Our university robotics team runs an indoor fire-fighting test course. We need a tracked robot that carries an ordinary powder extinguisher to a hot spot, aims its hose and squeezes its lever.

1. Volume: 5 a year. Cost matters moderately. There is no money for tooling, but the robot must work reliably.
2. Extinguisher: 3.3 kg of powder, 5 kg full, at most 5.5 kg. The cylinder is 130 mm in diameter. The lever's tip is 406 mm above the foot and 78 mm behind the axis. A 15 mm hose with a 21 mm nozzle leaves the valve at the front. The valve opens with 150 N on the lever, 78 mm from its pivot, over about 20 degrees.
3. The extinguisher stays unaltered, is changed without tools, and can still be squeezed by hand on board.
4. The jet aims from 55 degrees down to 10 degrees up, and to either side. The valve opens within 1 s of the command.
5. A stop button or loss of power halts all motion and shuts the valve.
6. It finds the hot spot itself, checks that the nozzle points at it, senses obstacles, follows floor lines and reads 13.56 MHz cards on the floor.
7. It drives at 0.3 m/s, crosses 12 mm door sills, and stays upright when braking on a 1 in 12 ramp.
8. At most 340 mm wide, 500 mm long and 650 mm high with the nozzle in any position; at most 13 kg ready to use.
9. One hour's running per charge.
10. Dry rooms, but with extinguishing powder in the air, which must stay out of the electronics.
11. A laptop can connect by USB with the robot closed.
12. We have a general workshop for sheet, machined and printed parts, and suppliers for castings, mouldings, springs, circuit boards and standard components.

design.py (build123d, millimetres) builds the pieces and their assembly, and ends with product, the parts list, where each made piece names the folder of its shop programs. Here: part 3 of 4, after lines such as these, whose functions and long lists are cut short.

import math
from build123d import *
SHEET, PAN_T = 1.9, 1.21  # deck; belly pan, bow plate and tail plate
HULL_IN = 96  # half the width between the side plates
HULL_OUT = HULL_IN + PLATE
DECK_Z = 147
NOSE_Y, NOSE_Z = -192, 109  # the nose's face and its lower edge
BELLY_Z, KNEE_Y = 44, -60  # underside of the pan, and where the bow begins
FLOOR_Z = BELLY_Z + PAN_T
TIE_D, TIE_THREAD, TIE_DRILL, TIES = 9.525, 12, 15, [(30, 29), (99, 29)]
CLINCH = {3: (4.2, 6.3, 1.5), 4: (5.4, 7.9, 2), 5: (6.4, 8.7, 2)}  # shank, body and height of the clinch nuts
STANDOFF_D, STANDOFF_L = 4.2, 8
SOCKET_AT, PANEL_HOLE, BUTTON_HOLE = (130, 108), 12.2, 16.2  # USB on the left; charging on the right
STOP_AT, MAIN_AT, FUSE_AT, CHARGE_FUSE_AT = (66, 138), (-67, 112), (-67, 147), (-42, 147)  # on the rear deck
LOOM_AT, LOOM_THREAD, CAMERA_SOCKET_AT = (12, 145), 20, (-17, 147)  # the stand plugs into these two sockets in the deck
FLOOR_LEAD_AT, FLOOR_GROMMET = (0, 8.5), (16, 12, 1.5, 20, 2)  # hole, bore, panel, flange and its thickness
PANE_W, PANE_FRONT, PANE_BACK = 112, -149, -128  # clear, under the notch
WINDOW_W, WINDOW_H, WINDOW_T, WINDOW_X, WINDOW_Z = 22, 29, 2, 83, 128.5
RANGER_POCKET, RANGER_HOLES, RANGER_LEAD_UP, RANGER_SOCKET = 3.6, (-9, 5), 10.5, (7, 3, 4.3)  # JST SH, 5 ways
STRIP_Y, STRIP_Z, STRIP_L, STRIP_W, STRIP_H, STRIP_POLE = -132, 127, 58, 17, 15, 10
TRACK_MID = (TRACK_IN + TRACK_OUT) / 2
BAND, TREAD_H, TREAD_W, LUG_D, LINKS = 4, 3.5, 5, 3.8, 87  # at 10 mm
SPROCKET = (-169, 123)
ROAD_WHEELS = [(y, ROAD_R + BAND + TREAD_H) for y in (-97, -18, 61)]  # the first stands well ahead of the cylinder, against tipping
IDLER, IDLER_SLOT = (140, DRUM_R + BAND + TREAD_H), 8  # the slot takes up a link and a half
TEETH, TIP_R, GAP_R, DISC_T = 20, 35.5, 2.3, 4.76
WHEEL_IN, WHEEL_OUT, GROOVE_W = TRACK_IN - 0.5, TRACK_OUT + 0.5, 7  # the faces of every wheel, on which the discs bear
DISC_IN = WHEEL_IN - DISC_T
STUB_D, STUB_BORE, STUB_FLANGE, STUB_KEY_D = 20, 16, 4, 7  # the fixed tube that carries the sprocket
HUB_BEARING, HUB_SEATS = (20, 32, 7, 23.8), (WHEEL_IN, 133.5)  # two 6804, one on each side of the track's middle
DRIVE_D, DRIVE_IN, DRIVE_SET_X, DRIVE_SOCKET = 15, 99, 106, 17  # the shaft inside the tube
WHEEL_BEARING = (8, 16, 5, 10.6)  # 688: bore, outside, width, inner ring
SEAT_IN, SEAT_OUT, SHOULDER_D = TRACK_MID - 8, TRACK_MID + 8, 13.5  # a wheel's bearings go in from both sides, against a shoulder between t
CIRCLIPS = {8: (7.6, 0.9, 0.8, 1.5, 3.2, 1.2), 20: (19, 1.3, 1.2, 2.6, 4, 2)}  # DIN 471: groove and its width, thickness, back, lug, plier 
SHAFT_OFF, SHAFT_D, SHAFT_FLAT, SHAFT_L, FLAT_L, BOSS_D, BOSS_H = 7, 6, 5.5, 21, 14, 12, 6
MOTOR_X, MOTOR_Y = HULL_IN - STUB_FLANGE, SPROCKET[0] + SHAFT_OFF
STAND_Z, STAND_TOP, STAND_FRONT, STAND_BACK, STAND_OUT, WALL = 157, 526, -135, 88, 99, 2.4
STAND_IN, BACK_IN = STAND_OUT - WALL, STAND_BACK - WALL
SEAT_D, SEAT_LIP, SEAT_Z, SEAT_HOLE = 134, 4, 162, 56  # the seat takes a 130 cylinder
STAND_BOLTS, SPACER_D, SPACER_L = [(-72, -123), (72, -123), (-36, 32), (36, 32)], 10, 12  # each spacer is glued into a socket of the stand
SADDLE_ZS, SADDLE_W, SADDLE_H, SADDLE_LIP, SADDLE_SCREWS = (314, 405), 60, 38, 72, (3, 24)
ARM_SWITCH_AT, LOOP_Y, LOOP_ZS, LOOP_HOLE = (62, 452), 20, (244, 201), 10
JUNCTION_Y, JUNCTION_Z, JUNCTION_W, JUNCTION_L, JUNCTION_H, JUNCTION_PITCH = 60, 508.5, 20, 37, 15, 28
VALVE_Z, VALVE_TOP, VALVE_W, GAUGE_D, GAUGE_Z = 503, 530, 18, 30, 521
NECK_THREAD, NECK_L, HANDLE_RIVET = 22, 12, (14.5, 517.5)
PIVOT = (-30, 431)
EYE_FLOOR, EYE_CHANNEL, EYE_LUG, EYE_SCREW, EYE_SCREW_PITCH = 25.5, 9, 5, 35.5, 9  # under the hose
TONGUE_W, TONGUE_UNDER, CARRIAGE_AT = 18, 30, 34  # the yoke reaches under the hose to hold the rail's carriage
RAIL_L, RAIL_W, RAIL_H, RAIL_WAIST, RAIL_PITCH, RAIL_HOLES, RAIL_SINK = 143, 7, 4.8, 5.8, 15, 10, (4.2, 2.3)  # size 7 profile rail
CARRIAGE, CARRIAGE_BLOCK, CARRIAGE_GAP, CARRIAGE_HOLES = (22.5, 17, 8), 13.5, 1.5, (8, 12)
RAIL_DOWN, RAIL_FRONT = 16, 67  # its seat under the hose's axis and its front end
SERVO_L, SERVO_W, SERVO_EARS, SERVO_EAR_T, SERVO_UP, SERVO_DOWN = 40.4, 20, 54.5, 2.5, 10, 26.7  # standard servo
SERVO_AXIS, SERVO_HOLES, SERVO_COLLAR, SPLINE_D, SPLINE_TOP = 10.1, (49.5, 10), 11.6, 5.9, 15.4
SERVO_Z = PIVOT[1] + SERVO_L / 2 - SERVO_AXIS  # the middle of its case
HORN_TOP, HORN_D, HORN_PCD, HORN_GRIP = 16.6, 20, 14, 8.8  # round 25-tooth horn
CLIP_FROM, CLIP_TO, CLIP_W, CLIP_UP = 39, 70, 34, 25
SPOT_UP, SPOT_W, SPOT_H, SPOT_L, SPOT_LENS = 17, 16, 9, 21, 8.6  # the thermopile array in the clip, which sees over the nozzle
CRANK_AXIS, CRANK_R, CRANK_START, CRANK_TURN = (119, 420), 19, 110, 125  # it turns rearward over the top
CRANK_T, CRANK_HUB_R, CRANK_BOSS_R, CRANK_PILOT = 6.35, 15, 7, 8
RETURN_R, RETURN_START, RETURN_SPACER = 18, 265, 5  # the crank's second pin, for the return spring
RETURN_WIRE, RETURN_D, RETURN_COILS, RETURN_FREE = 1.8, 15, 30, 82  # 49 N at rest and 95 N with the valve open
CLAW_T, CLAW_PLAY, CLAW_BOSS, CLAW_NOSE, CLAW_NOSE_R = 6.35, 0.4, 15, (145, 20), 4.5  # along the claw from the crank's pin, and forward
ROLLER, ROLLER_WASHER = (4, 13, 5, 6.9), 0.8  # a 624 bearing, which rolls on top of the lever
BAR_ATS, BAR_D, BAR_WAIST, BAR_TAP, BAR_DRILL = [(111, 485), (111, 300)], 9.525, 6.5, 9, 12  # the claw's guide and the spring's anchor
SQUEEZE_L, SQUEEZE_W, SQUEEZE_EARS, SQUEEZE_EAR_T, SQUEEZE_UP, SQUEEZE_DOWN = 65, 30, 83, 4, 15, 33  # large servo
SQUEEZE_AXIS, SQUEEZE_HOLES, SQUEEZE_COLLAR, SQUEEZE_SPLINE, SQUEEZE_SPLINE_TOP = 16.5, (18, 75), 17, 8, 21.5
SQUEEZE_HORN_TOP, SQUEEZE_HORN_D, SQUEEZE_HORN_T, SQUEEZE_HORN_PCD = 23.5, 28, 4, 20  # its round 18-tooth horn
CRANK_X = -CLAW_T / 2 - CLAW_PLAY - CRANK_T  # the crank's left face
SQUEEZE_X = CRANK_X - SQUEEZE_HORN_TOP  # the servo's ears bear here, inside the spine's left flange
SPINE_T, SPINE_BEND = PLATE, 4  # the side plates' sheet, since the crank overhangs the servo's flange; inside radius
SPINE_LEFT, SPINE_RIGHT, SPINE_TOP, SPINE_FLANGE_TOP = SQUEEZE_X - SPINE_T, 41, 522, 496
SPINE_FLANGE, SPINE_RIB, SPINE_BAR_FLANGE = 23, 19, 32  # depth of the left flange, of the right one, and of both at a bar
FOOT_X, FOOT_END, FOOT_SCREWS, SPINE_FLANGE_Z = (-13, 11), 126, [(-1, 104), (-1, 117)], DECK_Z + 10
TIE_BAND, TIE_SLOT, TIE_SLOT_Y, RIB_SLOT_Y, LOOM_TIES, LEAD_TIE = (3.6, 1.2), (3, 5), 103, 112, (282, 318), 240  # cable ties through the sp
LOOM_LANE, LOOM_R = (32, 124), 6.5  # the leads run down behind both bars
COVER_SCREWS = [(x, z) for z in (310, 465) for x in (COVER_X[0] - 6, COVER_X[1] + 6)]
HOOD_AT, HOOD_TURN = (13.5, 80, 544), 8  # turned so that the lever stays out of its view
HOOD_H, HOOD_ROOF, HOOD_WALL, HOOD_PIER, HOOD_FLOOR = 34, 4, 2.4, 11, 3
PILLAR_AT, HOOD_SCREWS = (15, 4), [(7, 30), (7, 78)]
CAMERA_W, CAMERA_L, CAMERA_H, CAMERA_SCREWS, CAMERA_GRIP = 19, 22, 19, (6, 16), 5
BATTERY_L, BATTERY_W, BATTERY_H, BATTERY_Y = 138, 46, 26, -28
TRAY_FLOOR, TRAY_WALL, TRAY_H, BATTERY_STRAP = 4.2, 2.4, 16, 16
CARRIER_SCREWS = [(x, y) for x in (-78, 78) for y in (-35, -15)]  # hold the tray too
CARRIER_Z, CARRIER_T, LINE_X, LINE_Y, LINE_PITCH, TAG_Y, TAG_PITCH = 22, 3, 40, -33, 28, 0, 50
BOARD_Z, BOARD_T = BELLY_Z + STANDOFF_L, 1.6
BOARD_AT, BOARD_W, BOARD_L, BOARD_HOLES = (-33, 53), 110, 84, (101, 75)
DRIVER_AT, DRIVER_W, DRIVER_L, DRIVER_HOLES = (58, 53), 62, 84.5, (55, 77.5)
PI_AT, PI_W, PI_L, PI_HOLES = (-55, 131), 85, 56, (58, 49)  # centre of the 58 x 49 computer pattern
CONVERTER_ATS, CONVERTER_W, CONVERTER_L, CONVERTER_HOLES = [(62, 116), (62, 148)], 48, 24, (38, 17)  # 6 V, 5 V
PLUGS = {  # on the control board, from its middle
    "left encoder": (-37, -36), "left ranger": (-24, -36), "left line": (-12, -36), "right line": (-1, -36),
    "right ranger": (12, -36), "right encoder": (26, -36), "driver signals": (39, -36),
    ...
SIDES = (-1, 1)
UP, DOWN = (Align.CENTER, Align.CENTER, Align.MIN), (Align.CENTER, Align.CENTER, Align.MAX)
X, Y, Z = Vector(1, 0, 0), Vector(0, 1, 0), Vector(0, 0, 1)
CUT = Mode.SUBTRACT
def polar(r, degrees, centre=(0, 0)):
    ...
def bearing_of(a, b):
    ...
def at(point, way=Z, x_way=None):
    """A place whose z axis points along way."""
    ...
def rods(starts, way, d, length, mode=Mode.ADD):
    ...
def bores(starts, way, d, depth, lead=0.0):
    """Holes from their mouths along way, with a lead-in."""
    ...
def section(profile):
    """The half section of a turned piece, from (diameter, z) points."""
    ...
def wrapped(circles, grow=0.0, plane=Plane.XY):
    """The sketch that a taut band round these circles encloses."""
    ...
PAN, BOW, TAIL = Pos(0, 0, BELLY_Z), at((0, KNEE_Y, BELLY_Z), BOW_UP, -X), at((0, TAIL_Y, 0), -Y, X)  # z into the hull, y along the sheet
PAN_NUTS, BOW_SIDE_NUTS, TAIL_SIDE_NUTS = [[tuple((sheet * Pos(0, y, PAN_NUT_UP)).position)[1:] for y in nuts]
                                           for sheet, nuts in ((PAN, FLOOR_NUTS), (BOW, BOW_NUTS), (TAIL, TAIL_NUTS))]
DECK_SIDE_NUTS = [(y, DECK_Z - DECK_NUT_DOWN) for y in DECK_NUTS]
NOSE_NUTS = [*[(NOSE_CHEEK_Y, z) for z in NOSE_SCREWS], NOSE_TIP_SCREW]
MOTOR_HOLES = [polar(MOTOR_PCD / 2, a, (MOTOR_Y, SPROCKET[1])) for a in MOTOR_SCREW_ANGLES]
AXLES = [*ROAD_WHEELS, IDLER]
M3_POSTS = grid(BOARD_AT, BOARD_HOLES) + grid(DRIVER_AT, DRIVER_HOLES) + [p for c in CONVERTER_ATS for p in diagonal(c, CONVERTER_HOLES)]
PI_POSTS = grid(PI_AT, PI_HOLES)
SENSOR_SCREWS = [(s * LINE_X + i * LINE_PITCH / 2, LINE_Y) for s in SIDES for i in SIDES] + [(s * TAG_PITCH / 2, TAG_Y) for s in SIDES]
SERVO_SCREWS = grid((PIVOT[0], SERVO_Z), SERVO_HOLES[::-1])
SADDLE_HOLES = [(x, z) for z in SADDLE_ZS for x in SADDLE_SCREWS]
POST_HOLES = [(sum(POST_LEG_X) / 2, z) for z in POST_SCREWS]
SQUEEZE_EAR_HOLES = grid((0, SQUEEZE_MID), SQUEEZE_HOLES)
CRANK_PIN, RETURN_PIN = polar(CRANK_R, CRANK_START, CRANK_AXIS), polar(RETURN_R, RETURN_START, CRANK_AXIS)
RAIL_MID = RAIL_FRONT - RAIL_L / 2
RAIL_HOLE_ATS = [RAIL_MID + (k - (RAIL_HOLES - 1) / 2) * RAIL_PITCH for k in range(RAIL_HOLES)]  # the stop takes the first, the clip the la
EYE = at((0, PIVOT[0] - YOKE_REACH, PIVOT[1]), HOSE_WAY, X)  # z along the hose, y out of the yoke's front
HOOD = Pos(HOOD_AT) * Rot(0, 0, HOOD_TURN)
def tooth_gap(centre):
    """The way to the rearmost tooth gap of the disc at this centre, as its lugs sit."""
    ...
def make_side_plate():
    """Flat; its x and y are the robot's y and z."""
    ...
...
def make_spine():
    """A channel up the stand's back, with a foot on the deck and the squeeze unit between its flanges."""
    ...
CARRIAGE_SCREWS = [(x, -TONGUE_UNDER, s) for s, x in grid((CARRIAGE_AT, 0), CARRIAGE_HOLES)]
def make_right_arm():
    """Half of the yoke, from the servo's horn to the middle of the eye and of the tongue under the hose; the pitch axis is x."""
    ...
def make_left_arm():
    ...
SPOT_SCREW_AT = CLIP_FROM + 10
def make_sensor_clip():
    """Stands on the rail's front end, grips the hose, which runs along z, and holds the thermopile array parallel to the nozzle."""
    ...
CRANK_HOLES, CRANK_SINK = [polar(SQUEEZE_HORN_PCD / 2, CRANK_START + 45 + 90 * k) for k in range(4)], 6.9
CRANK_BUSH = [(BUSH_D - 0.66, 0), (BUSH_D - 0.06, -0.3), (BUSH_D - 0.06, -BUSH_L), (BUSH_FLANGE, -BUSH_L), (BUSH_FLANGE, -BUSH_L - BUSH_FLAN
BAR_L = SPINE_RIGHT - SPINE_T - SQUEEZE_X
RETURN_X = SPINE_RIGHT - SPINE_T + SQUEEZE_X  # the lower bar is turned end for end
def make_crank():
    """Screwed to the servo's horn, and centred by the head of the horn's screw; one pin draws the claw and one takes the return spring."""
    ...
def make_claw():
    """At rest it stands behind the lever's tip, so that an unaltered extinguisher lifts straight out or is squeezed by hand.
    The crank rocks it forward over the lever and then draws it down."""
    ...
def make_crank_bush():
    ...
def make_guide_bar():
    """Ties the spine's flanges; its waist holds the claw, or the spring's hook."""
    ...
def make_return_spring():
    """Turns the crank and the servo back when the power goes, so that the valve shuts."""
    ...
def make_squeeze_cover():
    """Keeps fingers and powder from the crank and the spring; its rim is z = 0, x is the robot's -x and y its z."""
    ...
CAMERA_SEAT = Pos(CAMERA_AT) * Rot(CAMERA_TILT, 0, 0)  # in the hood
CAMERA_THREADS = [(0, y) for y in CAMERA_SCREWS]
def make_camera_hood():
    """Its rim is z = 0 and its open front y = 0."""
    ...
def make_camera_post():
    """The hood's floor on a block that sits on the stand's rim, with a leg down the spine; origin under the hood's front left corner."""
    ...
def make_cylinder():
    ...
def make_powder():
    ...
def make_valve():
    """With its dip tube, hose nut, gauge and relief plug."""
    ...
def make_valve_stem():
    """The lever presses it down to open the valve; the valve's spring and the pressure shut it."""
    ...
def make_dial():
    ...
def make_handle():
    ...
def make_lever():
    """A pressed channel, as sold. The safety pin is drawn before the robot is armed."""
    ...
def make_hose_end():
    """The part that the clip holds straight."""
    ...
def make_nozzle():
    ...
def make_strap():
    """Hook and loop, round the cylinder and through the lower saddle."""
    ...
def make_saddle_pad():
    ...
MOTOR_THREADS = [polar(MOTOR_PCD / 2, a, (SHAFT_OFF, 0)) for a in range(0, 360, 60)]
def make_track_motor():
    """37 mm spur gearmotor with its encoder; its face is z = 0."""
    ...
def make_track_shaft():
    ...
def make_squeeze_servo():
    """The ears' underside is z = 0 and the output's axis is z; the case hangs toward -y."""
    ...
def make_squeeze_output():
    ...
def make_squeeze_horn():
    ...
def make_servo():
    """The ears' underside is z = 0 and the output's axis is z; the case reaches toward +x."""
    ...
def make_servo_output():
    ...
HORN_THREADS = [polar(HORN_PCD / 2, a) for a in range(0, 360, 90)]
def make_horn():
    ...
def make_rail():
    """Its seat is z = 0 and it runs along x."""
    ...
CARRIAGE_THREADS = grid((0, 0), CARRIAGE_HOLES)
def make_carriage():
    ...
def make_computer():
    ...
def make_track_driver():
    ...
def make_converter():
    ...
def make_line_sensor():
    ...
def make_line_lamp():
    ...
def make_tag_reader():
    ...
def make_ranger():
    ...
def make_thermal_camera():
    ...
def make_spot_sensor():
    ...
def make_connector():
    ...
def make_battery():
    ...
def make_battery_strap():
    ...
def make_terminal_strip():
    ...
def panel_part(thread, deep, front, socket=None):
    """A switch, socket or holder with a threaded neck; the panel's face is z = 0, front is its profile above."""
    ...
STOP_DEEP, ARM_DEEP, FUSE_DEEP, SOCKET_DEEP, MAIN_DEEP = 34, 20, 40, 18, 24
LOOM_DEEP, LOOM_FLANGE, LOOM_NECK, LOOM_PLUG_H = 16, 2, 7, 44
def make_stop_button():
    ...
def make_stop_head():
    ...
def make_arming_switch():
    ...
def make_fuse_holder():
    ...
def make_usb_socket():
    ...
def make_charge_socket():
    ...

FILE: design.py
def make_loom_socket():
    return panel_part(LOOM_THREAD, LOOM_DEEP, [(24, 0), (24, LOOM_FLANGE), (LOOM_THREAD, LOOM_FLANGE), (LOOM_THREAD, LOOM_FLANGE + LOOM_NECK)], (16, 16))


def make_loom_plug():
    """Its ring screws onto the socket's neck; the leads leave through its gland."""
    top = LOOM_FLANGE + LOOM_NECK
    with BuildPart() as part:
        revolve(section([(0, 2), (15.6, 2), (15.6, top), (LOOM_THREAD, top), (LOOM_THREAD, LOOM_FLANGE + 1), (23, LOOM_FLANGE + 1), (23, top + 5), (20, top + 6), (20, LOOM_PLUG_H - 12),
                         (17, LOOM_PLUG_H - 9), (17, LOOM_PLUG_H), (13, LOOM_PLUG_H), (13, LOOM_PLUG_H - 6), (0, LOOM_PLUG_H - 6)]), Axis.Z)
    return part.part


def make_main_switch():
    """A toggle; its case bears on the panel's back, z = 0, and its nut is on top."""
    with BuildPart() as switch:
        Box(16, 28, MAIN_DEEP, align=DOWN)
        rods([(0, 0, 0)], Z, 12, 11)
        with Locations((0, 0, 11)):
            Cone(1.8, 3, 17, align=UP)
    return switch.part


def make_grommet(hole, bore, panel, flange, lip):
    with BuildPart() as grommet:
        rods([(0, 0, 0), (0, 0, -panel - lip)], Z, flange, lip)
        fillet(grommet.edges().filter_by(GeomType.CIRCLE), 0.4 * lip)
        rods([(0, 0, 0)], -Z, hole, panel)
        bores([(0, 0, lip)], -Z, bore, panel + 2 * lip)
        fillet(grommet.edges().filter_by(GeomType.CIRCLE).filter_by(lambda e: abs(e.radius - bore / 2) < 0.01), 0.2 * lip)
    return grommet.part


# ================================================================ bought: fasteners and bearings
HEADS = {"ISO4762": {2: (3.8, 2, 1.5), 2.5: (4.5, 2.5, 2), 3: (5.5, 3, 2.5), 4: (7, 4, 3), 5: (8.5, 5, 4)}, "ISO7380": {3: (5.7, 1.65, 2), 4: (7.6, 2.2, 2.5)},
         "ISO7045": {2: (4, 1.6, 0)}, "TAPPING": {2.9: (5.5, 2.4, 0)}, "ISO4026": {4: (4, 0, 2)}}  # head diameter and height, key


def make_screw(name):
    kind, size = name.split()
    d, length = map(float, size.lstrip("M").split("x"))
    head, high, key = HEADS[kind][d]
    crown = {"ISO4762": [(head, 0), (head, 0.9 * high), (0.9 * head, high)], "ISO4026": []}.get(
        kind, [(head, 0), (head, 0.3 * high), (0.85 * head, 0.7 * high), (0.5 * head, high)])
    with BuildPart() as screw:
        revolve(section([(0, -length), (0.8 * d, -length), (d, 0.1 * d - length), (d, 0), *crown, (0, high)]), Axis.Z)
        with BuildSketch(Plane.XY.offset(high)):
            if key:
                RegularPolygon(key / 2, 6, major_radius=False)
            else:
                Rectangle(0.45 * head, 0.12 * head)
                Rectangle(0.12 * head, 0.45 * head)
        extrude(amount=-0.4 * d, mode=CUT)
    return screw.part


def make_sunk_screw(d, length):
    """ISO 10642; the top of its head is z = 0."""
    with BuildPart() as screw:
        revolve(section([(0, -length), (0.8 * d, -length), (d, 0.1 * d - length), (d, -0.62 * d), (2.24 * d, 0), (0, 0)]), Axis.Z)
        with BuildSketch():
            RegularPolygon(d / 3, 6, major_radius=False)
        extrude(amount=-0.4 * d, mode=CUT)
    return screw.part


def make_flange_bolt():
    """DIN 6921 M5 x 16."""
    with BuildPart() as bolt:
        revolve(section([(0, -16), (4, -16), (5, -15.3), (5, 0), (11.8, 0), (11.8, 1), (8, 1.8), (0, 1.8)]), Axis.Z)
        with BuildSketch():
            RegularPolygon(4, 6, major_radius=False)
        extrude(amount=5.4)
    return bolt.part


def make_ring(bore, outside, z0, z1):
    with BuildPart() as ring:
        revolve(section([(bore, z0), (outside, z0), (outside, z1), (bore, z1)]), Axis.Z)
    return ring.part


def make_nut(d, flats, high, collar=0.0):
    with BuildPart() as nut:
        with BuildSketch():
            RegularPolygon(flats / 2, 6, major_radius=False)
        extrude(amount=high)
        rods([(0, 0, 0)], Z, 0.92 * flats, high + collar)
        bores([(0, 0, 0)], Z, d, high + collar)
    return nut.part


def make_clinch_nut(d):
    shank, body, high = CLINCH[d]
    with BuildPart() as nut:
        revolve(section([(d, -0.9), (shank, -0.9), (shank, 0), (body, 0), (body, high), (d, high)]), Axis.Z)
    return nut.part


def make_inner_ring(size):
    return make_ring(size[0], size[3], 0, size[2])


def make_outer_ring(size):
    """With its balls and shields."""
    _, outside, width, inner = size
    lip = outside - 2.4
    with BuildPart() as ring:
        revolve(section([(inner + 0.1, 0.3), (lip, 0.3), (lip, 0), (outside, 0), (outside, width), (lip, width), (lip, width - 0.3), (inner + 0.1, width - 0.3)]), Axis.Z)
    return ring.part

def make_circlip(shaft):
    """DIN 471, as it sits in its groove."""
    groove, _, t, back, lug, hole = CIRCLIPS[shaft]
    r = groove / 2
    with BuildPart() as clip:
        with BuildSketch():
            with Locations((0, 0.2 * back)):
                Circle(r + 0.8 * back)
            with Locations((0, -r)):
                Rectangle(5.5 * hole, 2 * lug)
            Circle(r + lug, mode=Mode.INTERSECT)
            Circle(r, mode=CUT)
            Rectangle(1.5 * hole, 2 * (r + lug), align=(Align.CENTER, Align.MAX), mode=CUT)
            with Locations(*[(s * 1.75 * hole, -math.sqrt((r + lug - hole) ** 2 - (1.75 * hole) ** 2)) for s in SIDES]):
                Circle(hole / 2, mode=CUT)
        extrude(amount=t)
    return clip.part


def make_cable_tie(bundle, r, corners):
    """Round a bundle and, through its slot, round these corners of one of the spine's flanges."""
    wide, thick = TIE_BAND
    round_it = [(bundle, r), *[(corner, 0.02) for corner in corners]]
    with BuildPart() as tie:
        with BuildSketch():
            add(wrapped(round_it, thick))
            with Locations((max(x for x, _ in corners) + 2.4, (corners[0][1] + corners[-1][1]) / 2)):
                Rectangle(4.6, 6.4)
            add(wrapped(round_it), mode=CUT)
        extrude(amount=wide / 2, both=True)
    return tie.part


TIE_FROM = TIE_SLOT_Y + TIE_SLOT[0] / 2
LEAD_ON_SPINE = SPINE_LEFT - 2.5, (TIE_FROM + STAND_BACK + SPINE_FLANGE) / 2


def make_loom_tie():
    return make_cable_tie(LOOM_LANE, LOOM_R, [(SPINE_RIGHT - SPINE_T, RIB_SLOT_Y + TIE_SLOT[0] / 2), (SPINE_RIGHT, RIB_SLOT_Y + TIE_SLOT[0] / 2), (SPINE_RIGHT, STAND_BACK + SPINE_BAR_FLANGE)])


def make_lead_tie():
    edge = STAND_BACK + SPINE_FLANGE
    return make_cable_tie(LEAD_ON_SPINE, 2.5, [(SPINE_LEFT, TIE_FROM), (SQUEEZE_X, TIE_FROM), (SQUEEZE_X, edge), (SPINE_LEFT, edge)])


def make_pillar():
    with BuildPart() as pin:
        Cylinder(2, 36, align=UP)
        chamfer(pin.edges().filter_by(GeomType.CIRCLE), 0.4)
    return pin.part


# ================================================================ where every copy sits; a fastener's z axis is the way that it comes from
def across(x, points, out=1, x_way=None):
    """A place for each (y, z) on both sides, at this distance from the middle, facing out (1) or in (-1)."""
    return [at((s * x, *p), s * out * X, x_way) for s in SIDES for p in points]


def upright(points, z, way=Z):
    return [at((*p, z), way, X) for p in points]


def on(frames, points, z=0, way=Z):
    """Places given in the coordinates of other places."""
    return [frame * at((*p, z), way, X) for frame in frames for p in points]


def back(points, y, way=Y):
    return [at((x, y, z), way) for x, z in points]


def beside(x, point=CRANK_AXIS, turn=0):
    """Its x and y lie along the robot's y and z."""
    return at((x, *point), X, Y) * Rot(0, 0, turn)


HUBS = [at((s * WHEEL_OUT, *SPROCKET), s * X, tooth_gap(SPROCKET)) for s in SIDES]
IDLERS = [at((s * WHEEL_OUT, *IDLER), s * X, tooth_gap(IDLER)) for s in SIDES]
SERVOS = [at((s * STAND_IN, *PIVOT), -s * X, Z) for s in SIDES]
HOUSINGS = [at((s * STAND_OUT, PIVOT[0], SERVO_Z), s * X, s * Y) for s in SIDES]
RANGERS = [at((s * WINDOW_X, NOSE_Y + WINDOW_T + RANGER_POCKET, WINDOW_Z), -Y, X) for s in SIDES]
LINE_SENSORS = upright([(s * LINE_X, LINE_Y) for s in SIDES], CARRIER_Z, -Z)
JUNCTION = at((-STAND_IN, JUNCTION_Y, JUNCTION_Z), X, Y)
CAMERA = HOOD * CAMERA_SEAT
CLAW = beside(0, CRANK_PIN, bearing_of(CRANK_PIN, BAR_ATS[0]))
ROLLER_SEAT = CLAW * at((*CLAW_NOSE, -CLAW_T / 2), -Z)
CRANK_FACE, RETURN_UP = CRANK_X + CRANK_T, Vector(0, *polar(1, bearing_of(BAR_ATS[1], RETURN_PIN)))
RETURN_FOOT = Vector(RETURN_X, *BAR_ATS[1]) - RETURN_UP * (BAR_WAIST / 2 + RETURN_WIRE)
RAIL, RAIL_STOP = [EYE * at((0, -RAIL_DOWN, s), -Y, Z) for s in (RAIL_MID, RAIL_HOLE_ATS[0])]
BEARINGS = [at((s * x, *p), s * X) for s in SIDES for p in AXLES for x in (SEAT_IN, SEAT_OUT - WHEEL_BEARING[2])]
HUB_BEARINGS = [at((s * x, *SPROCKET), s * X) for s in SIDES for x in HUB_SEATS]
BOARD_TOP, BATTERY_TOP = BOARD_Z + BOARD_T, FLOOR_Z + TRAY_FLOOR + BATTERY_H
HERE = [Location()]

PLACES = {
    "Side plate": [beside(-HULL_OUT, (0, 0)), beside(HULL_IN, (0, 0))],
    "Belly pan": [PAN], "Bow plate": [BOW], "Bow seal": HERE, "Tail plate": [TAIL], "Deck": [Pos(0, 0, DECK_Z)], "Nose": HERE,
    "Cross tie": [at((0, *p), X) for p in TIES], "Vent filter": [TAIL * Pos(0, 0, PAN_T)], "Nose pane": [Pos(0, (PANE_FRONT + PANE_BACK) / 2, DECK_Z - SHEET - WINDOW_T)],
    "Pan nut": across(HULL_IN - PAN_T, PAN_NUTS, -1), "Pan screw": across(HULL_OUT, PAN_NUTS),
    "Bow nut": across(HULL_IN - PAN_T, BOW_SIDE_NUTS, -1), "Bow screw": across(HULL_OUT, BOW_SIDE_NUTS),
    "Tail nut": across(HULL_IN - PAN_T, TAIL_SIDE_NUTS, -1), "Tail screw": across(HULL_OUT, TAIL_SIDE_NUTS),
    "Deck nut": across(HULL_IN - SHEET, DECK_SIDE_NUTS, -1) + upright(FOOT_SCREWS, DECK_Z - SHEET, -Z),
    "Deck screw": across(HULL_OUT, DECK_SIDE_NUTS), "Tie screw": across(HULL_OUT, TIES),
    "Nose insert": across(HULL_IN, NOSE_NUTS), "Nose screw": across(HULL_OUT, NOSE_NUTS),
    "Ranger": RANGERS, "Ranger insert": on(RANGERS, [(0, z) for z in RANGER_HOLES]), "Ranger screw": on(RANGERS, [(0, z) for z in RANGER_HOLES], BOARD_T),
    "Ranger window": on(RANGERS, [(0, 0)], RANGER_POCKET),
    "Terminal strip": [Pos(0, STRIP_Y, STRIP_Z)], "Strip screw": upright([(s * 2 * STRIP_POLE, STRIP_Y) for s in SIDES], STRIP_Z + 6),
    # running gear
    "Track motor": across(MOTOR_X, [SPROCKET], 1, Y), "Track motor shaft": [hub * Pos(0, 0, along(MOTOR_X)) * Rot(0, 0, SET_ANGLES[0]) for hub in HUBS],
    "Stub axle": across(HULL_IN, [SPROCKET], 1, Y), "Motor screw": across(HULL_OUT, MOTOR_HOLES),
    "Hub inner ring": HUB_BEARINGS, "Hub outer ring": HUB_BEARINGS,
    "Hub circlip": [at((s * (HULL_IN + z), *SPROCKET), s * X, Y) for s in SIDES for z in (STUB_GROOVES[0][0], STUB_GROOVES[1][1] - CIRCLIPS[STUB_D][2])],
    "Drive shaft": HUBS, "Drive hub": HUBS, "Idler": IDLERS, "Road wheel": across(WHEEL_OUT, ROAD_WHEELS),
    "Toothed disc": on(HUBS, [(0, 0)], along(DISC_IN)), "Hub screw": on(HUBS, HUB_HOLES, along(DISC_IN), -Z),
    "Outer disc": HUBS, "Drive screw": on(HUBS, HUB_HOLES, DISC_T),
    "Idler disc": on(IDLERS, [(0, 0)], along(DISC_IN)), "Disc screw": on(IDLERS, DISC_HOLES, along(DISC_IN), -Z),
    "Shaft set screw": [hub * at(way * (r + 4) + Z * along(DRIVE_SET_X), way) for hub in HUBS for way, r in zip(SET_WAYS, (SHAFT_FLAT - SHAFT_D / 2, SHAFT_D / 2))],
    "Wheel inner ring": BEARINGS, "Wheel outer ring": BEARINGS,
    "Axle": across(WHEEL_OUT, AXLES), "Axle bolt": across(HULL_IN, AXLES, -1),
    "Wheel circlip": across(WHEEL_OUT + AXLE_GROOVE[1] - CIRCLIPS[WHEEL_BEARING[0]][2], AXLES),
    "Left track": [beside(-TRACK_MID, (0, 0))], "Right track": [beside(TRACK_MID, (0, 0))],
    # under and inside the hull
    "Sensor carrier": [Pos(0, 0, CARRIER_Z)], "Carrier insert": upright(CARRIER_SCREWS, BELLY_Z), "Tray screw": upright(CARRIER_SCREWS, FLOOR_Z + TRAY_FLOOR),
    "Line sensor": LINE_SENSORS, "Line lamp": LINE_SENSORS, "Tag reader": upright([(0, TAG_Y)], CARRIER_Z, -Z),
    "Sensor insert": upright(SENSOR_SCREWS, CARRIER_Z, -Z), "Sensor screw": upright(SENSOR_SCREWS, CARRIER_Z - BOARD_T, -Z),
    "Battery tray": [Pos(0, BATTERY_Y, FLOOR_Z)], "Battery": [Pos(0, BATTERY_Y, FLOOR_Z + TRAY_FLOOR)], "Battery strap": [Pos(0, BATTERY_Y, FLOOR_Z)],
    "Standoff": upright(M3_POSTS, BELLY_Z), "Board screw": upright(M3_POSTS, BOARD_TOP),
    "Computer standoff": upright(PI_POSTS, BELLY_Z), "Computer screw": upright(PI_POSTS, BOARD_TOP),
    "Control board": upright([BOARD_AT], BOARD_Z), "Track driver": upright([DRIVER_AT], BOARD_Z), "Computer": upright([PI_AT], BOARD_Z),
    "Servo converter": upright(CONVERTER_ATS[:1], BOARD_Z), "Logic converter": upright(CONVERTER_ATS[1:], BOARD_Z),
    "Floor grommet": upright([FLOOR_LEAD_AT], FLOOR_Z),
    "Loom socket": upright([LOOM_AT], DECK_Z), "Loom plug": upright([LOOM_AT], DECK_Z), "Loom nut": upright([LOOM_AT], DECK_Z - SHEET, -Z),
    "USB socket": across(HULL_OUT, [SOCKET_AT])[:1] + upright([CAMERA_SOCKET_AT], DECK_Z), "Charge socket": across(HULL_OUT, [SOCKET_AT])[1:],
    "Fuse holder": upright([FUSE_AT], DECK_Z), "Charge fuse": upright([CHARGE_FUSE_AT], DECK_Z), "Main switch": upright([MAIN_AT], DECK_Z - SHEET),
    "Stop button": upright([STOP_AT], DECK_Z), "Stop head": upright([STOP_AT], DECK_Z), "Arming switch": [at((-STAND_OUT, *ARM_SWITCH_AT), -X)],
    "Panel nut": across(HULL_IN, [SOCKET_AT], -1) + upright([FUSE_AT, CHARGE_FUSE_AT, CAMERA_SOCKET_AT], DECK_Z - SHEET, -Z) + upright([MAIN_AT], DECK_Z),
    "Button nut": upright([STOP_AT], DECK_Z - SHEET, -Z) + [at((-STAND_IN, *ARM_SWITCH_AT), X)],
    # stand
    "Stand": HERE, "Stand nut": upright(STAND_BOLTS, DECK_Z - SHEET, -Z), "Stand spacer": upright(STAND_BOLTS, DECK_Z),
    "Stand washer": upright(STAND_BOLTS, SEAT_Z), "Stand bolt": upright(STAND_BOLTS, SEAT_Z + 1), "Seat pad": [Pos(0, 0, SEAT_Z)],
    "Spine": HERE, "Foot screw": upright(FOOT_SCREWS, DECK_Z + SPINE_T), "Loom tie": [Pos(0, 0, z) for z in LOOM_TIES], "Lead tie": [Pos(0, 0, LEAD_TIE)],
    "Saddle": [Pos(0, 0, z) for z in SADDLE_ZS], "Saddle pad": [Pos(0, 0, z) for z in SADDLE_ZS], "Cylinder strap": [Pos(0, 0, SADDLE_ZS[0])],
    "Saddle insert": back(SADDLE_HOLES, BACK_IN), "Saddle screw": back(SADDLE_HOLES, STAND_BACK + SPINE_T),
    "Junction box": [JUNCTION], "Sensor connector": [JUNCTION], "Junction screw": on([JUNCTION], [(s * JUNCTION_PITCH / 2, 0) for s in SIDES], -WALL, -Z),
    # extinguisher
    "Cylinder": HERE, "Powder": HERE, "Valve": HERE, "Valve stem": HERE, "Gauge dial": HERE, "Handle": HERE, "Lever": HERE, "Hose end": [EYE], "Nozzle": [EYE],
    # nozzle pitch
    "Servo": SERVOS, "Servo output": SERVOS, "Servo horn": SERVOS, "Horn screw": on(SERVOS, [(0, 0)], HORN_TOP),
    "Servo housing": HOUSINGS, "Housing insert": across(STAND_OUT, SERVO_SCREWS[1::2], -1), "Servo nut": across(STAND_OUT, SERVO_SCREWS[::2], 1, Y),
    "Servo washer": across(STAND_IN - SERVO_EAR_T, SERVO_SCREWS, -1), "Servo screw": across(STAND_IN - SERVO_EAR_T - 0.5, SERVO_SCREWS, -1),
    "Left arm": [Pos(0, *PIVOT)], "Right arm": [Pos(0, *PIVOT)], "Arm screw": on(SERVOS, HORN_THREADS[::2], HORN_TOP + HORN_GRIP),
    "Eye screw": [EYE * at((EYE_LUG, -EYE_SCREW, s * EYE_SCREW_PITCH / 2), X) for s in SIDES],
    "Eye nut": [EYE * at((-EYE_LUG, -EYE_SCREW, s * EYE_SCREW_PITCH / 2), -X, Z) for s in SIDES],
    "Sensor clip": [EYE], "Spot sensor": [EYE], "Spot screw": [EYE * at((0, CLIP_UP - 1.7, SPOT_SCREW_AT), Y)],
    "Rail": [RAIL], "Carriage": [RAIL * Pos(CARRIAGE_AT - RAIL_MID, 0)], "Carriage screw": [EYE * at(p, -Y) for p in CARRIAGE_SCREWS],
    "Clip insert": on([RAIL], [(s - RAIL_MID, 0) for s in RAIL_HOLE_ATS[-2:]]), "Clip screw": on([RAIL], [(s - RAIL_MID, 0) for s in RAIL_HOLE_ATS[-2:]], RAIL_H - RAIL_SINK[1]),
    "Rail stop screw": on([RAIL_STOP], [(0, 0)], 0, -Z), "Rail stop washer": on([RAIL_STOP], [(0, 0)], RAIL_H), "Rail stop nut": on([RAIL_STOP], [(0, 0)], RAIL_H + 0.5),
    # lever squeeze
    "Squeeze motor": [beside(SQUEEZE_X)], "Squeeze shaft": [beside(SQUEEZE_X)], "Squeeze horn": [beside(SQUEEZE_X)], "Squeeze horn screw": [beside(CRANK_X)],
    "Squeeze nut": on([beside(SPINE_LEFT)], SQUEEZE_EAR_HOLES, 0, -Z), "Squeeze washer": on([beside(SQUEEZE_X)], SQUEEZE_EAR_HOLES, SQUEEZE_EAR_T),
    "Squeeze screw": on([beside(SQUEEZE_X)], SQUEEZE_EAR_HOLES, SQUEEZE_EAR_T + 0.5),
    "Crank": [beside(CRANK_X)], "Crank sunk screw": on([beside(CRANK_FACE)], CRANK_HOLES),
    "Crank bush": [at((CRANK_FACE, *CRANK_PIN), -X), at((CRANK_FACE + RETURN_SPACER, *RETURN_PIN), -X)], "Crank screw": [beside(CRANK_FACE - CRANK_BUSH[-1][1], CRANK_PIN)],
    "Return spacer": [beside(CRANK_FACE, RETURN_PIN)], "Return screw": [beside(CRANK_FACE + RETURN_SPACER - CRANK_BUSH[-1][1], RETURN_PIN)],
    "Return spring": [at(RETURN_FOOT, RETURN_UP, X)],
    "Guide bar": [beside(SQUEEZE_X, BAR_ATS[0]), at((SQUEEZE_X + BAR_L, *BAR_ATS[1]), -X)],
    "Bar screw": [at((x, *p), way) for p in BAR_ATS for x, way in ((SPINE_LEFT, -X), (SPINE_RIGHT, X))],
    "Claw": [CLAW * Pos(0, 0, -CLAW_T / 2)], "Roller washer": [ROLLER_SEAT], "Roller screw": [ROLLER_SEAT * Pos(0, 0, ROLLER_WASHER + ROLLER[2])],
    "Roller inner ring": [ROLLER_SEAT * Pos(0, 0, ROLLER_WASHER)], "Roller outer ring": [ROLLER_SEAT * Pos(0, 0, ROLLER_WASHER)],
    "Squeeze cover": [at((0, STAND_BACK, 0), Y, -X)], "Cover insert": back(COVER_SCREWS, STAND_BACK), "Cover screw": back(COVER_SCREWS, STAND_BACK + 3),
    # thermal camera
    "Camera post": [Pos(HOOD_AT)], "Post insert": back(POST_HOLES, STAND_BACK + SPINE_T, -Y), "Post screw": back(POST_HOLES, BACK_IN, -Y),
    "Camera hood": [HOOD], "Hood insert": on([HOOD], HOOD_SCREWS, 0, -Z), "Hood screw": on([HOOD], HOOD_SCREWS, -HOOD_FLOOR, -Z), "Hood pillar": on([HOOD], [PILLAR_AT], -4),
    "Thermal camera": [CAMERA], "Camera screw": on([CAMERA], CAMERA_THREADS, -CAMERA_GRIP, -Z),
}

STANDARD = {
    "Pan screw": "ISO7380 M4x8", "Bow screw": "ISO7380 M4x8", "Tail screw": "ISO7380 M4x8", "Deck screw": "ISO7380 M4x8", "Foot screw": "ISO7380 M4x8",
    "Bar screw": "ISO7380 M4x10", "Squeeze horn screw": "ISO7380 M4x8", "Saddle screw": "ISO7380 M4x12", "Post screw": "ISO7380 M4x12",
    "Tie screw": "ISO7380 M4x12", "Squeeze screw": "ISO7380 M3x10", "Roller screw": "ISO7380 M4x12",
    "Horn screw": "ISO7380 M3x6", "Board screw": "ISO7380 M3x6", "Cover screw": "ISO7380 M3x8", "Nose screw": "ISO7380 M3x10", "Motor screw": "ISO7380 M3x10",
    "Hood screw": "ISO7380 M3x10", "Disc screw": "ISO7380 M3x12", "Hub screw": "ISO7380 M3x12", "Drive screw": "ISO7380 M3x12", "Tray screw": "ISO7380 M3x12",
    "Servo screw": "ISO7380 M3x12", "Arm screw": "ISO4762 M3x12", "Eye screw": "ISO4762 M3x16", "Crank sunk screw": "ISO10642 M3x10",
    "Crank screw": "ISO4762 M5x16", "Return screw": "ISO4762 M5x20", "Stand bolt": "ISO4762 M5x25", "Shaft set screw": "ISO4026 M4x4", "Computer screw": "ISO4762 M2.5x6",
    "Clip screw": "ISO4762 M2x6", "Carriage screw": "ISO4762 M2x8", "Ranger screw": "ISO7045 M2x5", "Sensor screw": "ISO7045 M2x5", "Spot screw": "ISO7045 M2x6",
    "Camera screw": "ISO7045 M2x8", "Rail stop screw": "ISO7045 M2x8", "Strip screw": "TAPPING 2.9x13", "Junction screw": "TAPPING 2.9x9.5",
    "Pan nut": "CLINCH M4", "Bow nut": "CLINCH M4", "Tail nut": "CLINCH M4", "Deck nut": "CLINCH M4",
    "Squeeze nut": "CLINCH M3", "Stand nut": "CLINCH M5", "Standoff": "STANDOFF M3x8", "Computer standoff": "STANDOFF M2.5x8",
    "Nose insert": "INSERT M3x6", "Carrier insert": "INSERT M3x6", "Housing insert": "INSERT M3x6", "Cover insert": "INSERT M3x6", "Hood insert": "INSERT M3x6",
    "Saddle insert": "INSERT M4x6", "Post insert": "INSERT M4x6", "Ranger insert": "INSERT M2x4", "Sensor insert": "INSERT M2x4", "Clip insert": "INSERT M2x4",
    "Stand washer": "ISO7089 M5", "Roller washer": "ISO7089 M4", "Servo washer": "ISO7089 M3", "Squeeze washer": "ISO7089 M3", "Rail stop washer": "ISO7089 M2.5",
    "Eye nut": "ISO10511 M3", "Servo nut": "ISO10511 M3", "Rail stop nut": "ISO4032 M2", "Hood pillar": "ISO2338 4x36",
    "Hub inner ring": "BEARING 6804", "Hub outer ring": "BEARING 6804", "Wheel inner ring": "BEARING 688", "Wheel outer ring": "BEARING 688",
    "Roller inner ring": "BEARING 624", "Roller outer ring": "BEARING 624",
}


def copies(piece, shape=None):
    """Every copy of a piece in its place; a screw's shape follows from its standard."""
    shape = shape or make_screw(STANDARD[piece])
    return [place * shape for place in PLACES[piece]]


# ================================================================ helpers for the product's lists
def names(piece, *numbers):
    return [f"{piece}-{n}" for n in numbers or range(1, len(PLACES[piece]) + 1)]


def share(piece, k, of=2):
    """The k-th of so many equal runs of a piece's copies, counted from 1."""
    run = len(PLACES[piece]) // of
    return names(piece)[(k - 1) * run:k * run]


def rounded(v):
    return [round(c, 4) for c in v]


def way_of(copy):
    piece, _, n = copy.rpartition("-")
    return PLACES[piece][int(n) - 1].z_axis.direction


def put(some, way=None, travel=30):
    return [{"put": some, **({"from": rounded(way), "travel": travel} if way is not None else {})}]


def fit(some, travel=25, sense=1):
    """Steps that bring each of these copies in along its own axis."""
    ways = {}
    for copy in names(some) if isinstance(some, str) else some:
        ways.setdefault(tuple(c + 0.0 for c in rounded(way_of(copy) * sense)), []).append(copy)
    return [step for way, those in ways.items() for step in put(those, way, travel)]


def group(name, steps, way, travel):
    return [{"group": name, "steps": steps}, *put([f"@{name}"], way, travel)]


def joined(some, to, how):
    return [[copy, to, how] for copy in (names(some) if isinstance(some, str) else some)]


def thread(d, pitch, start, end, male=False):
    return {"male": male, "d": d, "pitch": pitch, "from": list(start), "to": list(end)}


def tapped(d, pitch, points, z0, z1):
    return [thread(d, pitch, (*p, z0), (*p, z1)) for p in points]


def lead(d, finish, *corners):
    """A cable that lies on the frame, along straights between these corners, with bends of four diameters' radius."""
    corners = [Vector(c) for c in corners]
    ways = [(b - a).normalized() for a, b in zip(corners, corners[1:])]
    through = [(corners[0], ways[0])]
    for corner, before, after in zip(corners[1:], ways, ways[1:]):
        half = math.radians(before.get_angle(after)) / 2
        cut = 4 * d * math.tan(half)
        through += [(corner - before * cut, before), (corner + (after - before).normalized() * 4 * d * (1 / math.cos(half) - 1), (before + after).normalized()),
                    (corner + after * cut, after)]
    through.append((corners[-1], ways[-1]))
    return {"d": d, "finish": finish, "through": [["frame", rounded(p), rounded(w)] for p, w in through]}


def cores(d, finishes, *corners):
    """Single wires side by side along the same way."""
    shifts = [Vector(1, 1, 1) * 0.72 * d * (k - (len(finishes) - 1) / 2) for k in range(len(finishes))]
    return [lead(d, finish, *[Vector(c) + shift for c in corners]) for finish, shift in zip(finishes, shifts)]


def plug(name, level, aside=0):
    """The last two corners of a lead that drops from this level into a plug on the control board."""
    x, y = BOARD_AT[0] + PLUGS[name][0], BOARD_AT[1] + PLUGS[name][1] + aside
    return (x, y, level), (x, y, BOARD_TOP)


def terminal(centre, offset, high, level):
    """The same for a terminal that stands this high on a bought board."""
    x, y = centre[0] + offset[0], centre[1] + offset[1]
    return (x, y, level), (x, y, BOARD_TOP + high)


def lane(offset, top):
    """From this level down behind the spine's bars and through both ties."""
    x, y = LOOM_LANE[0] + offset[0], LOOM_LANE[1] + offset[1]
    return (x, y, top), (x, y, LOOM_TIES[0] - 18)


def into_plug(offset, level):
    """From this level down into the loom's plug."""
    x, y = LOOM_AT[0] + offset[0], LOOM_AT[1] + offset[1]
    return (x, y, level), (x, y, DECK_Z + LOOM_PLUG_H - 6)


def from_socket(offset, name, level):
    """From the loom's socket to a plug on the control board."""
    x, y = LOOM_AT[0] + offset[0], LOOM_AT[1] + offset[1]
    return (x, y, DECK_Z - LOOM_DEEP), (x, y, level), *plug(name, level)


if __name__ == "__main__":
    m2_insert, m3_insert, m4_insert = make_ring(2, 3, -4, 0), make_ring(3, 4, -6, 0), make_ring(4, 5, -6, 0)
    m4_clinch, m3_nut, m3_washer = make_clinch_nut(4), make_nut(3, 5.5, 2.4, 1.6), make_ring(3.2, 7, 0, 0.5)
    converter, track, fuse_holder = make_converter(), make_track(), make_fuse_holder()
    assembly = Compound(children=[
        *copies("Side plate", make_side_plate()),  # Side plate
        *copies("Belly pan", make_belly_pan()),  # Belly pan
        *copies("Bow plate", make_bow_plate()),  # Bow plate
        *copies("Bow seal", make_bow_seal()),  # Bow seal
        *copies("Tail plate", make_tail_plate()),  # Tail plate
        *copies("Vent filter", make_vent_filter()),  # Vent filter
        *copies("Deck", make_deck()),  # Deck
        *copies("Nose", make_nose()),  # Nose
        *copies("Nose pane", make_nose_pane()),  # Nose pane
        *copies("Cross tie", make_cross_tie()),  # Cross tie
        *copies("Pan nut", m4_clinch),  # Pan nut
        *copies("Pan screw"),  # Pan screw
        *copies("Bow nut", m4_clinch),  # Bow nut
        *copies("Bow screw"),  # Bow screw
        *copies("Tail nut", m4_clinch),  # Tail nut
        *copies("Tail screw"),  # Tail screw
        *copies("Deck nut", m4_clinch),  # Deck nut
        *copies("Deck screw"),  # Deck screw
        *copies("Tie screw"),  # Tie screw
        *copies("Nose insert", m3_insert),  # Nose insert
        *copies("Nose screw"),  # Nose screw
        *copies("Ranger", make_ranger()),  # Ranger
        *copies("Ranger insert", m2_insert),  # Ranger insert
        *copies("Ranger screw"),  # Ranger screw
        *copies("Ranger window", make_window()),  # Ranger window
        *copies("Terminal strip", make_terminal_strip()),  # Terminal strip
        *copies("Strip screw"),  # Strip screw
        *copies("Track motor", make_track_motor()),  # Track motor
        *copies("Track motor shaft", make_track_shaft()),  # Track motor shaft
        *copies("Stub axle", make_stub_axle()),  # Stub axle
        *copies("Motor screw"),  # Motor screw
        *copies("Hub inner ring", make_inner_ring(HUB_BEARING)),  # Hub inner ring
        *copies("Hub outer ring", make_outer_ring(HUB_BEARING)),  # Hub outer ring
        *copies("Hub circlip", make_circlip(STUB_D)),  # Hub circlip
        *copies("Drive shaft", make_drive_shaft()),  # Drive shaft
        *copies("Outer disc", make_outer_disc()),  # Outer disc
        *copies("Drive screw"),  # Drive screw
        *copies("Drive hub", make_drive_hub()),  # Drive hub
        *copies("Idler", make_idler()),  # Idler
        *copies("Road wheel", make_road_wheel()),  # Road wheel
        *copies("Toothed disc", make_toothed_disc()),  # Toothed disc
        *copies("Hub screw"),  # Hub screw
        *copies("Idler disc", make_idler_disc()),  # Idler disc
        *copies("Disc screw"),  # Disc screw
        *copies("Shaft set screw"),  # Shaft set screw
        *copies("Wheel inner ring", make_inner_ring(WHEEL_BEARING)),  # Wheel inner ring
        *copies("Wheel outer ring", make_outer_ring(WHEEL_BEARING)),  # Wheel outer ring
        *copies("Wheel circlip", make_circlip(WHEEL_BEARING[0])),  # Wheel circlip
        *copies("Axle", make_axle()),  # Axle
        *copies("Axle bolt", make_flange_bolt()),  # Axle bolt
        *copies("Left track", track),  # Left track
        *copies("Right track", track),  # Right track
        *copies("Sensor carrier", make_sensor_carrier()),  # Sensor carrier
        *copies("Carrier insert", m3_insert),  # Carrier insert
        *copies("Tray screw"),  # Tray screw
        *copies("Line sensor", make_line_sensor()),  # Line sensor
        *copies("Line lamp", make_line_lamp()),  # Line lamp
        *copies("Tag reader", make_tag_reader()),  # Tag reader
        *copies("Sensor insert", m2_insert),  # Sensor insert
        *copies("Sensor screw"),  # Sensor screw
        *copies("Battery tray", make_battery_tray()),  # Battery tray
        *copies("Battery", make_battery()),  # Battery
        *copies("Battery strap", make_battery_strap()),  # Battery strap
        *copies("Standoff", make_ring(3, STANDOFF_D, 0, STANDOFF_L)),  # Standoff
        *copies("Board screw"),  # Board screw

        *copies("Computer standoff", make_ring(2.5, STANDOFF_D, 0, STANDOFF_L)),  # Computer standoff
        *copies("Computer screw"),  # Computer screw
        *copies("Control board", make_control_board()),  # Control board
        *copies("Track driver", make_track_driver()),  # Track driver
        *copies("Computer", make_computer()),  # Computer
        *copies("Servo converter", converter),  # Servo converter
        *copies("Logic converter", converter),  # Logic converter
        *copies("Floor grommet", make_grommet(*FLOOR_GROMMET)),  # Floor grommet
        *copies("Loom socket", make_loom_socket()),  # Loom socket
        *copies("Loom plug", make_loom_plug()),  # Loom plug
        *copies("Loom nut", make_nut(LOOM_THREAD, 23, 3)),  # Loom nut
        *copies("USB socket", make_usb_socket()),  # USB socket
        *copies("Charge socket", make_charge_socket()),  # Charge socket
        *copies("Fuse holder", fuse_holder),  # Fuse holder
        *copies("Charge fuse", fuse_holder),  # Charge fuse
        *copies("Main switch", make_main_switch()),  # Main switch
        *copies("Stop button", make_stop_button()),  # Stop button
        *copies("Stop head", make_stop_head()),  # Stop head
        *copies("Arming switch", make_arming_switch()),  # Arming switch
        *copies("Panel nut", make_nut(12, 14, 3)),  # Panel nut
        *copies("Button nut", make_nut(16, 19, 4)),  # Button nut
        *copies("Stand", make_stand()),  # Stand
        *copies("Stand nut", make_clinch_nut(5)),  # Stand nut
        *copies("Stand spacer", make_ring(5.3, SPACER_D, 0, SPACER_L)),  # Stand spacer
        *copies("Stand washer", make_ring(5.3, 10, 0, 1)),  # Stand washer
        *copies("Stand bolt"),  # Stand bolt
        *copies("Seat pad", make_seat_pad()),  # Seat pad
        *copies("Spine", make_spine()),  # Spine
        *copies("Foot screw"),  # Foot screw
        *copies("Loom tie", make_loom_tie()),  # Loom tie
        *copies("Lead tie", make_lead_tie()),  # Lead tie
        *copies("Saddle", make_saddle()),  # Saddle
        *copies("Saddle pad", make_saddle_pad()),  # Saddle pad
        *copies("Cylinder strap", make_strap()),  # Cylinder strap
        *copies("Saddle insert", m4_insert),  # Saddle insert
        *copies("Saddle screw"),  # Saddle screw
        *copies("Junction box", make_junction_box()),  # Junction box
        *copies("Sensor connector", make_connector()),  # Sensor connector
        *copies("Junction screw"),  # Junction screw
        *copies("Cylinder", make_cylinder()),  # Cylinder
        *copies("Powder", make_powder()),  # Powder
        *copies("Valve", make_valve()),  # Valve
        *copies("Valve stem", make_valve_stem()),  # Valve stem
        *copies("Gauge dial", make_dial()),  # Gauge dial
        *copies("Handle", make_handle()),  # Handle
        *copies("Lever", make_lever()),  # Lever
        *copies("Hose end", make_hose_end()),  # Hose end
        *copies("Nozzle", make_nozzle()),  # Nozzle
        *copies("Servo", make_servo()),  # Servo
        *copies("Servo output", make_servo_output()),  # Servo output
        *copies("Servo horn", make_horn()),  # Servo horn
        *copies("Horn screw"),  # Horn screw
        *copies("Servo housing", make_servo_housing()),  # Servo housing
        *copies("Housing insert", m3_insert),  # Housing insert
        *copies("Servo washer", m3_washer),  # Servo washer
        *copies("Servo screw"),  # Servo screw
        *copies("Servo nut", m3_nut),  # Servo nut
        *copies("Left arm", make_left_arm()),  # Left arm
        *copies("Right arm", make_right_arm()),  # Right arm
        *copies("Arm screw"),  # Arm screw
        *copies("Eye screw"),  # Eye screw
        *copies("Eye nut", m3_nut),  # Eye nut
        *copies("Rail", make_rail()),  # Rail
        *copies("Carriage", make_carriage()),  # Carriage
        *copies("Carriage screw"),  # Carriage screw
        *copies("Rail stop screw"),  # Rail stop screw
        *copies("Rail stop washer", make_ring(2.7, 6, 0, 0.5)),  # Rail stop washer
        *copies("Rail stop nut", make_nut(2, 4, 1.6)),  # Rail stop nut
        *copies("Sensor clip", make_sensor_clip()),  # Sensor clip
        *copies("Spot sensor", make_spot_sensor()),  # Spot sensor
        *copies("Spot screw"),  # Spot screw
        *copies("Clip insert", m2_insert),  # Clip insert
        *copies("Clip screw"),  # Clip screw
        *copies("Squeeze motor", make_squeeze_servo()),  # Squeeze motor
        *copies("Squeeze shaft", make_squeeze_output()),  # Squeeze shaft
        *copies("Squeeze horn", make_squeeze_horn()),  # Squeeze horn
        *copies("Squeeze horn screw"),  # Squeeze horn screw
        *copies("Squeeze screw"),  # Squeeze screw
        *copies("Squeeze washer", m3_washer),  # Squeeze washer
        *copies("Squeeze nut", make_clinch_nut(3)),  # Squeeze nut
        *copies("Crank", make_crank()),  # Crank
        *copies("Crank sunk screw", make_sunk_screw(3, 10)),  # Crank sunk screw
        *copies("Crank bush", make_crank_bush()),  # Crank bush
        *copies("Crank screw"),  # Crank screw
        *copies("Return spacer", make_ring(5.3, SPACER_D, 0, RETURN_SPACER)),  # Return spacer
        *copies("Return screw"),  # Return screw
        *copies("Return spring", make_return_spring()),  # Return spring
        *copies("Guide bar", make_guide_bar()),  # Guide bar
        *copies("Bar screw"),  # Bar screw
        *copies("Claw", make_claw()),  # Claw
        *copies("Roller washer", make_ring(4.3, 9, 0, ROLLER_WASHER)),  # Roller washer
        *copies("Roller inner ring", make_inner_ring(ROLLER)),  # Roller inner ring
        *copies("Roller outer ring", make_outer_ring(ROLLER)),  # Roller outer ring
        *copies("Roller screw"),  # Roller screw
        *copies("Squeeze cover", make_squeeze_cover()),  # Squeeze cover
        *copies("Cover insert", m3_insert),  # Cover insert
        *copies("Cover screw"),  # Cover screw
        *copies("Camera post", make_camera_post()),  # Camera post
        *copies("Post insert", m4_insert),  # Post insert
        *copies("Post screw"),  # Post screw
        *copies("Camera hood", make_camera_hood()),  # Camera hood
        *copies("Hood insert", m3_insert),  # Hood insert
        *copies("Hood screw"),  # Hood screw
        *copies("Hood pillar", make_pillar()),  # Hood pillar
        *copies("Thermal camera", make_thermal_camera()),  # Thermal camera
        *copies("Camera screw"),  # Camera screw
    ])

    RED, ORANGE, BLACK, WIRE_RED, WIRE_ORANGE, GREY = "#8c1c22 plastic", "#d9482e plastic", "black rubber", "#c0392b plastic", "#d98a4a plastic", "grey plastic"
    EXTINGUISHER, HOSE = "dry powder fire extinguisher 3.3 kg, 130 mm, 15 bar", "extinguisher discharge hose 15 mm with nozzle"
    TRACK_MOTOR = "gear motor 37 x 73 mm, 12 V, 90:1 steel spur gears, 111 rpm, 0.9 N m, 2.25 N m peak, 5.5 A stalled, Hall encoder"
    SERVO = "digital servo 40 x 20, metal gears, 6 V 2.6 A, 1.8 N m at stall"
    SQUEEZE_SERVO = "digital servo 65 x 30, steel spur gears, two ball bearings, 12 V 7.7 A, 15 N m at stall"
    STOP, RAIL_UNIT = "latching mushroom stop switch M16, 3 A, normally closed", f"profile rail and carriage miniature 7, stainless, with wipers, {RAIL_L} long, 0.98 kN"
    LINE, TRACK = "reflective infrared line sensor module 5 V 0.1 W with red lamp", f"track chain for model tanks, {LINKS} plastic links on steel pins, 10 mm pitch, 35 wide"
    SHEET_AL, BAR_AL, HARD_AL = "aluminium 5052-H32", "aluminium 6061-T6", "aluminium 7075-T6"

    def made(folder, material, finish):
        return {"folder": folder, "material": material, "finish": finish}

    def bought(name, material, finish, grams, **more):
        return {"bought": name, "material": material, "finish": finish, "grams": grams, **more}

    def neck_thread(d, z0=0, z1=-10):
        return [thread(d, 1, (0, 0, z0), (0, 0, z1), True)]

    pieces = {
        "Side plate": made("side_plate", SHEET_AL, "#8c1c22 paint"), "Belly pan": made("belly_pan", SHEET_AL, "black paint"), "Deck": made("deck", SHEET_AL, "black paint"),
        "Bow plate": made("bow_plate", SHEET_AL, "black paint"), "Tail plate": made("tail_plate", SHEET_AL, "black paint"),
        "Stub axle": made("stub_axle", BAR_AL, "aluminium"), "Drive shaft": made("drive_shaft", HARD_AL, "aluminium"),
        "Spine": made("spine", SHEET_AL, "black paint"), "Cross tie": made("cross_tie", BAR_AL, "aluminium"),
        "Nose": made("nose", "PA12", RED), "Ranger window": made("window", "acrylic", "#a9a898 plastic"),
        "Nose pane": made("nose_pane", "acrylic", "clear"), "Vent filter": made("vent_filter", "foam", "black plastic"),
        "Bow seal": made("bow_seal", "foam", "black plastic"),
        "Sensor carrier": made("sensor_carrier", "PETG", RED), "Battery tray": made("battery_tray", "PETG", "black plastic"),
        "Control board": made("control_board", "FR4", "green plastic"),
        "Drive hub": made("drive_hub", BAR_AL, "aluminium"), "Idler": made("idler", BAR_AL, "aluminium"), "Road wheel": made("road_wheel", BAR_AL, "aluminium"),
        "Toothed disc": made("toothed_disc", BAR_AL, "aluminium"), "Outer disc": made("outer_disc", BAR_AL, "black anodised"),
        "Idler disc": made("idler_disc", BAR_AL, "aluminium"), "Axle": made("axle", HARD_AL, "aluminium"),
        "Stand": made("stand", "PA12", RED), "Seat pad": made("seat_pad", "rubber", BLACK), "Saddle": made("saddle", "PETG", RED),
        "Servo housing": made("servo_housing", "PETG", RED), "Junction box": made("junction_box", "PETG", RED),
        "Left arm": made("left_arm", "PA12", "white plastic"), "Right arm": made("right_arm", "PA12", "white plastic"),
        "Sensor clip": made("sensor_clip", "PA12", ORANGE),
        "Crank": made("crank", BAR_AL, "aluminium"), "Claw": made("claw", BAR_AL, "black anodised"),
        "Crank bush": made("crank_bush", "brass C360", "brass"), "Guide bar": made("guide_bar", "brass C360", "brass"),
        "Return spring": made("return_spring", "spring steel", "steel"),
        "Squeeze cover": made("squeeze_cover", "PETG", RED), "Camera hood": made("camera_hood", "PETG", RED), "Camera post": made("camera_post", "PA12", RED),
        "Cylinder": bought(EXTINGUISHER, "steel", "#b01d1a paint", 1350, threads=tapped(NECK_THREAD, 1.5, [(0, 0)], VALVE_Z, VALVE_Z - NECK_L)),
        "Powder": bought(EXTINGUISHER, "ammonium phosphate powder", "#e6d9a8 plastic", 3300),
        "Valve": bought(EXTINGUISHER, "brass", "chrome", 190, threads=[thread(NECK_THREAD, 1.5, (0, 0, VALVE_Z), (0, 0, VALVE_Z - NECK_L), True)]),
        "Valve stem": bought(EXTINGUISHER, "brass", "brass", 4), "Gauge dial": bought(EXTINGUISHER, "PC", "white plastic", 1),
        "Handle": bought(EXTINGUISHER, "steel", "#b01d1a paint", 25), "Lever": bought(EXTINGUISHER, "steel", "#e2302c paint", 40),
        "Hose end": bought(HOSE, "rubber", BLACK, 6), "Nozzle": bought(HOSE, "PP", "black plastic", 8),
        "Cylinder strap": bought("hook-and-loop strap 24 wide", "nylon webbing", "#b3a514 plastic", 12, flexible=True),
        "Battery strap": bought("hook-and-loop strap 16 wide", "nylon webbing", "black plastic", 3, flexible=True),
        **{tie: bought("cable tie 3.6 x 140, nylon, 180 N", "PA6", "black plastic", 0.7, flexible=True) for tie in ("Loom tie", "Lead tie")},
        "Axle bolt": bought("hex flange bolt M5 x 16, class 8.8, zinc plated, DIN 6921", "steel", "zinc steel", 4.9, threads=[thread(5, 0.8, (0, 0, -1.6), (0, 0, -16), True)]),
        "Rail": bought(RAIL_UNIT, "stainless steel 420", "ground steel", 31),
        "Carriage": bought(RAIL_UNIT, "stainless steel 420", "ground steel", 10, threads=tapped(2, 0.4, CARRIAGE_THREADS, CARRIAGE[2], CARRIAGE[2] - 2.5)),
        "Saddle pad": bought("self-adhesive rubber strip 26 x 2", "rubber", BLACK, 3),
        "Left track": bought(TRACK, "PA6", "#1c1c1e plastic", 175), "Right track": bought(TRACK, "PA6", "#1c1c1e plastic", 175),
        "Track motor": bought(TRACK_MOTOR, "steel", "zinc steel", 203, threads=tapped(3, 0.5, MOTOR_THREADS, 0, -4)),
        "Track motor shaft": bought(TRACK_MOTOR, "steel", "steel", 7),
        "Squeeze motor": bought(SQUEEZE_SERVO, "aluminium", "black paint", 165),
        "Squeeze shaft": bought(SQUEEZE_SERVO, "steel", "steel", 5, threads=tapped(4, 0.7, [(0, 0)], SQUEEZE_SPLINE_TOP, SQUEEZE_SPLINE_TOP - 8)),
        "Squeeze horn": bought(SQUEEZE_SERVO, "aluminium", "aluminium", 6, threads=tapped(3, 0.5, CRANK_HOLES, SQUEEZE_HORN_TOP, SQUEEZE_HORN_TOP - SQUEEZE_HORN_T)),
        "Servo": bought(SERVO, "PA6", "black plastic", 59), "Servo output": bought(SERVO, "brass", "brass", 1.2, threads=tapped(3, 0.5, [(0, 0)], SPLINE_TOP, SPLINE_TOP - 5.5)),
        "Servo horn": bought(SERVO, "aluminium", "aluminium", 2.2, threads=tapped(3, 0.5, HORN_THREADS, HORN_TOP, HORN_TOP - 3)),
        "Thermal camera": bought("thermal camera module 160 x 120, USB, 5 V 0.5 W", "aluminium", "black paint", 14, threads=tapped(2, 0.4, CAMERA_THREADS, 0, 4.5)),
        "Spot sensor": bought("thermopile array sensor 16 x 4, 60 x 16 degrees, I2C, 5 V 0.1 W", "aluminium", "black paint", 5,
                              threads=[thread(2, 0.4, (0, SPOT_UP + SPOT_H / 2, SPOT_SCREW_AT), (0, SPOT_UP + SPOT_H / 2 - 5, SPOT_SCREW_AT))]),
        "Sensor connector": bought("wire-to-wire connector, 4 poles, keyed", "PA6", "white plastic", 2),
        "Ranger": bought("time-of-flight ranger module, I2C, 5 V 0.1 W", "FR4", "blue plastic", 1.5),
        "Line sensor": bought(LINE, "FR4", "black plastic", 3), "Line lamp": bought(LINE, "acrylic", "#ff2a2a plastic", 0.1),
        "Tag reader": bought("RFID reader module 13.56 MHz, SPI, 3.3 V 0.1 W", "FR4", "blue plastic", 8),
        "Computer": bought("single-board computer 85 x 56 with Wi-Fi and heat sink, 5 V 5 W", "FR4", "green plastic", 48),
        "Track driver": bought("dual motor driver module 2 x 10 A, 5 to 30 V", "FR4", "#5a2a82 plastic", 45),
        "Servo converter": bought("step-down converter module 12 V to 6 V, 8 A", "FR4", "blue plastic", 18),
        "Logic converter": bought("step-down converter module 12 V to 5 V, 5 A", "FR4", "blue plastic", 18),
        "Battery": bought("lithium polymer battery pack 11.1 V 5 Ah, 30 A protection board and thermistor, XT60 and XT30 plugs", "lithium polymer", "#24468c plastic", 370),
        "Terminal strip": bought("screw terminal strip, 6 ways at 10 mm, 30 A", "PA6", "white plastic", 18),
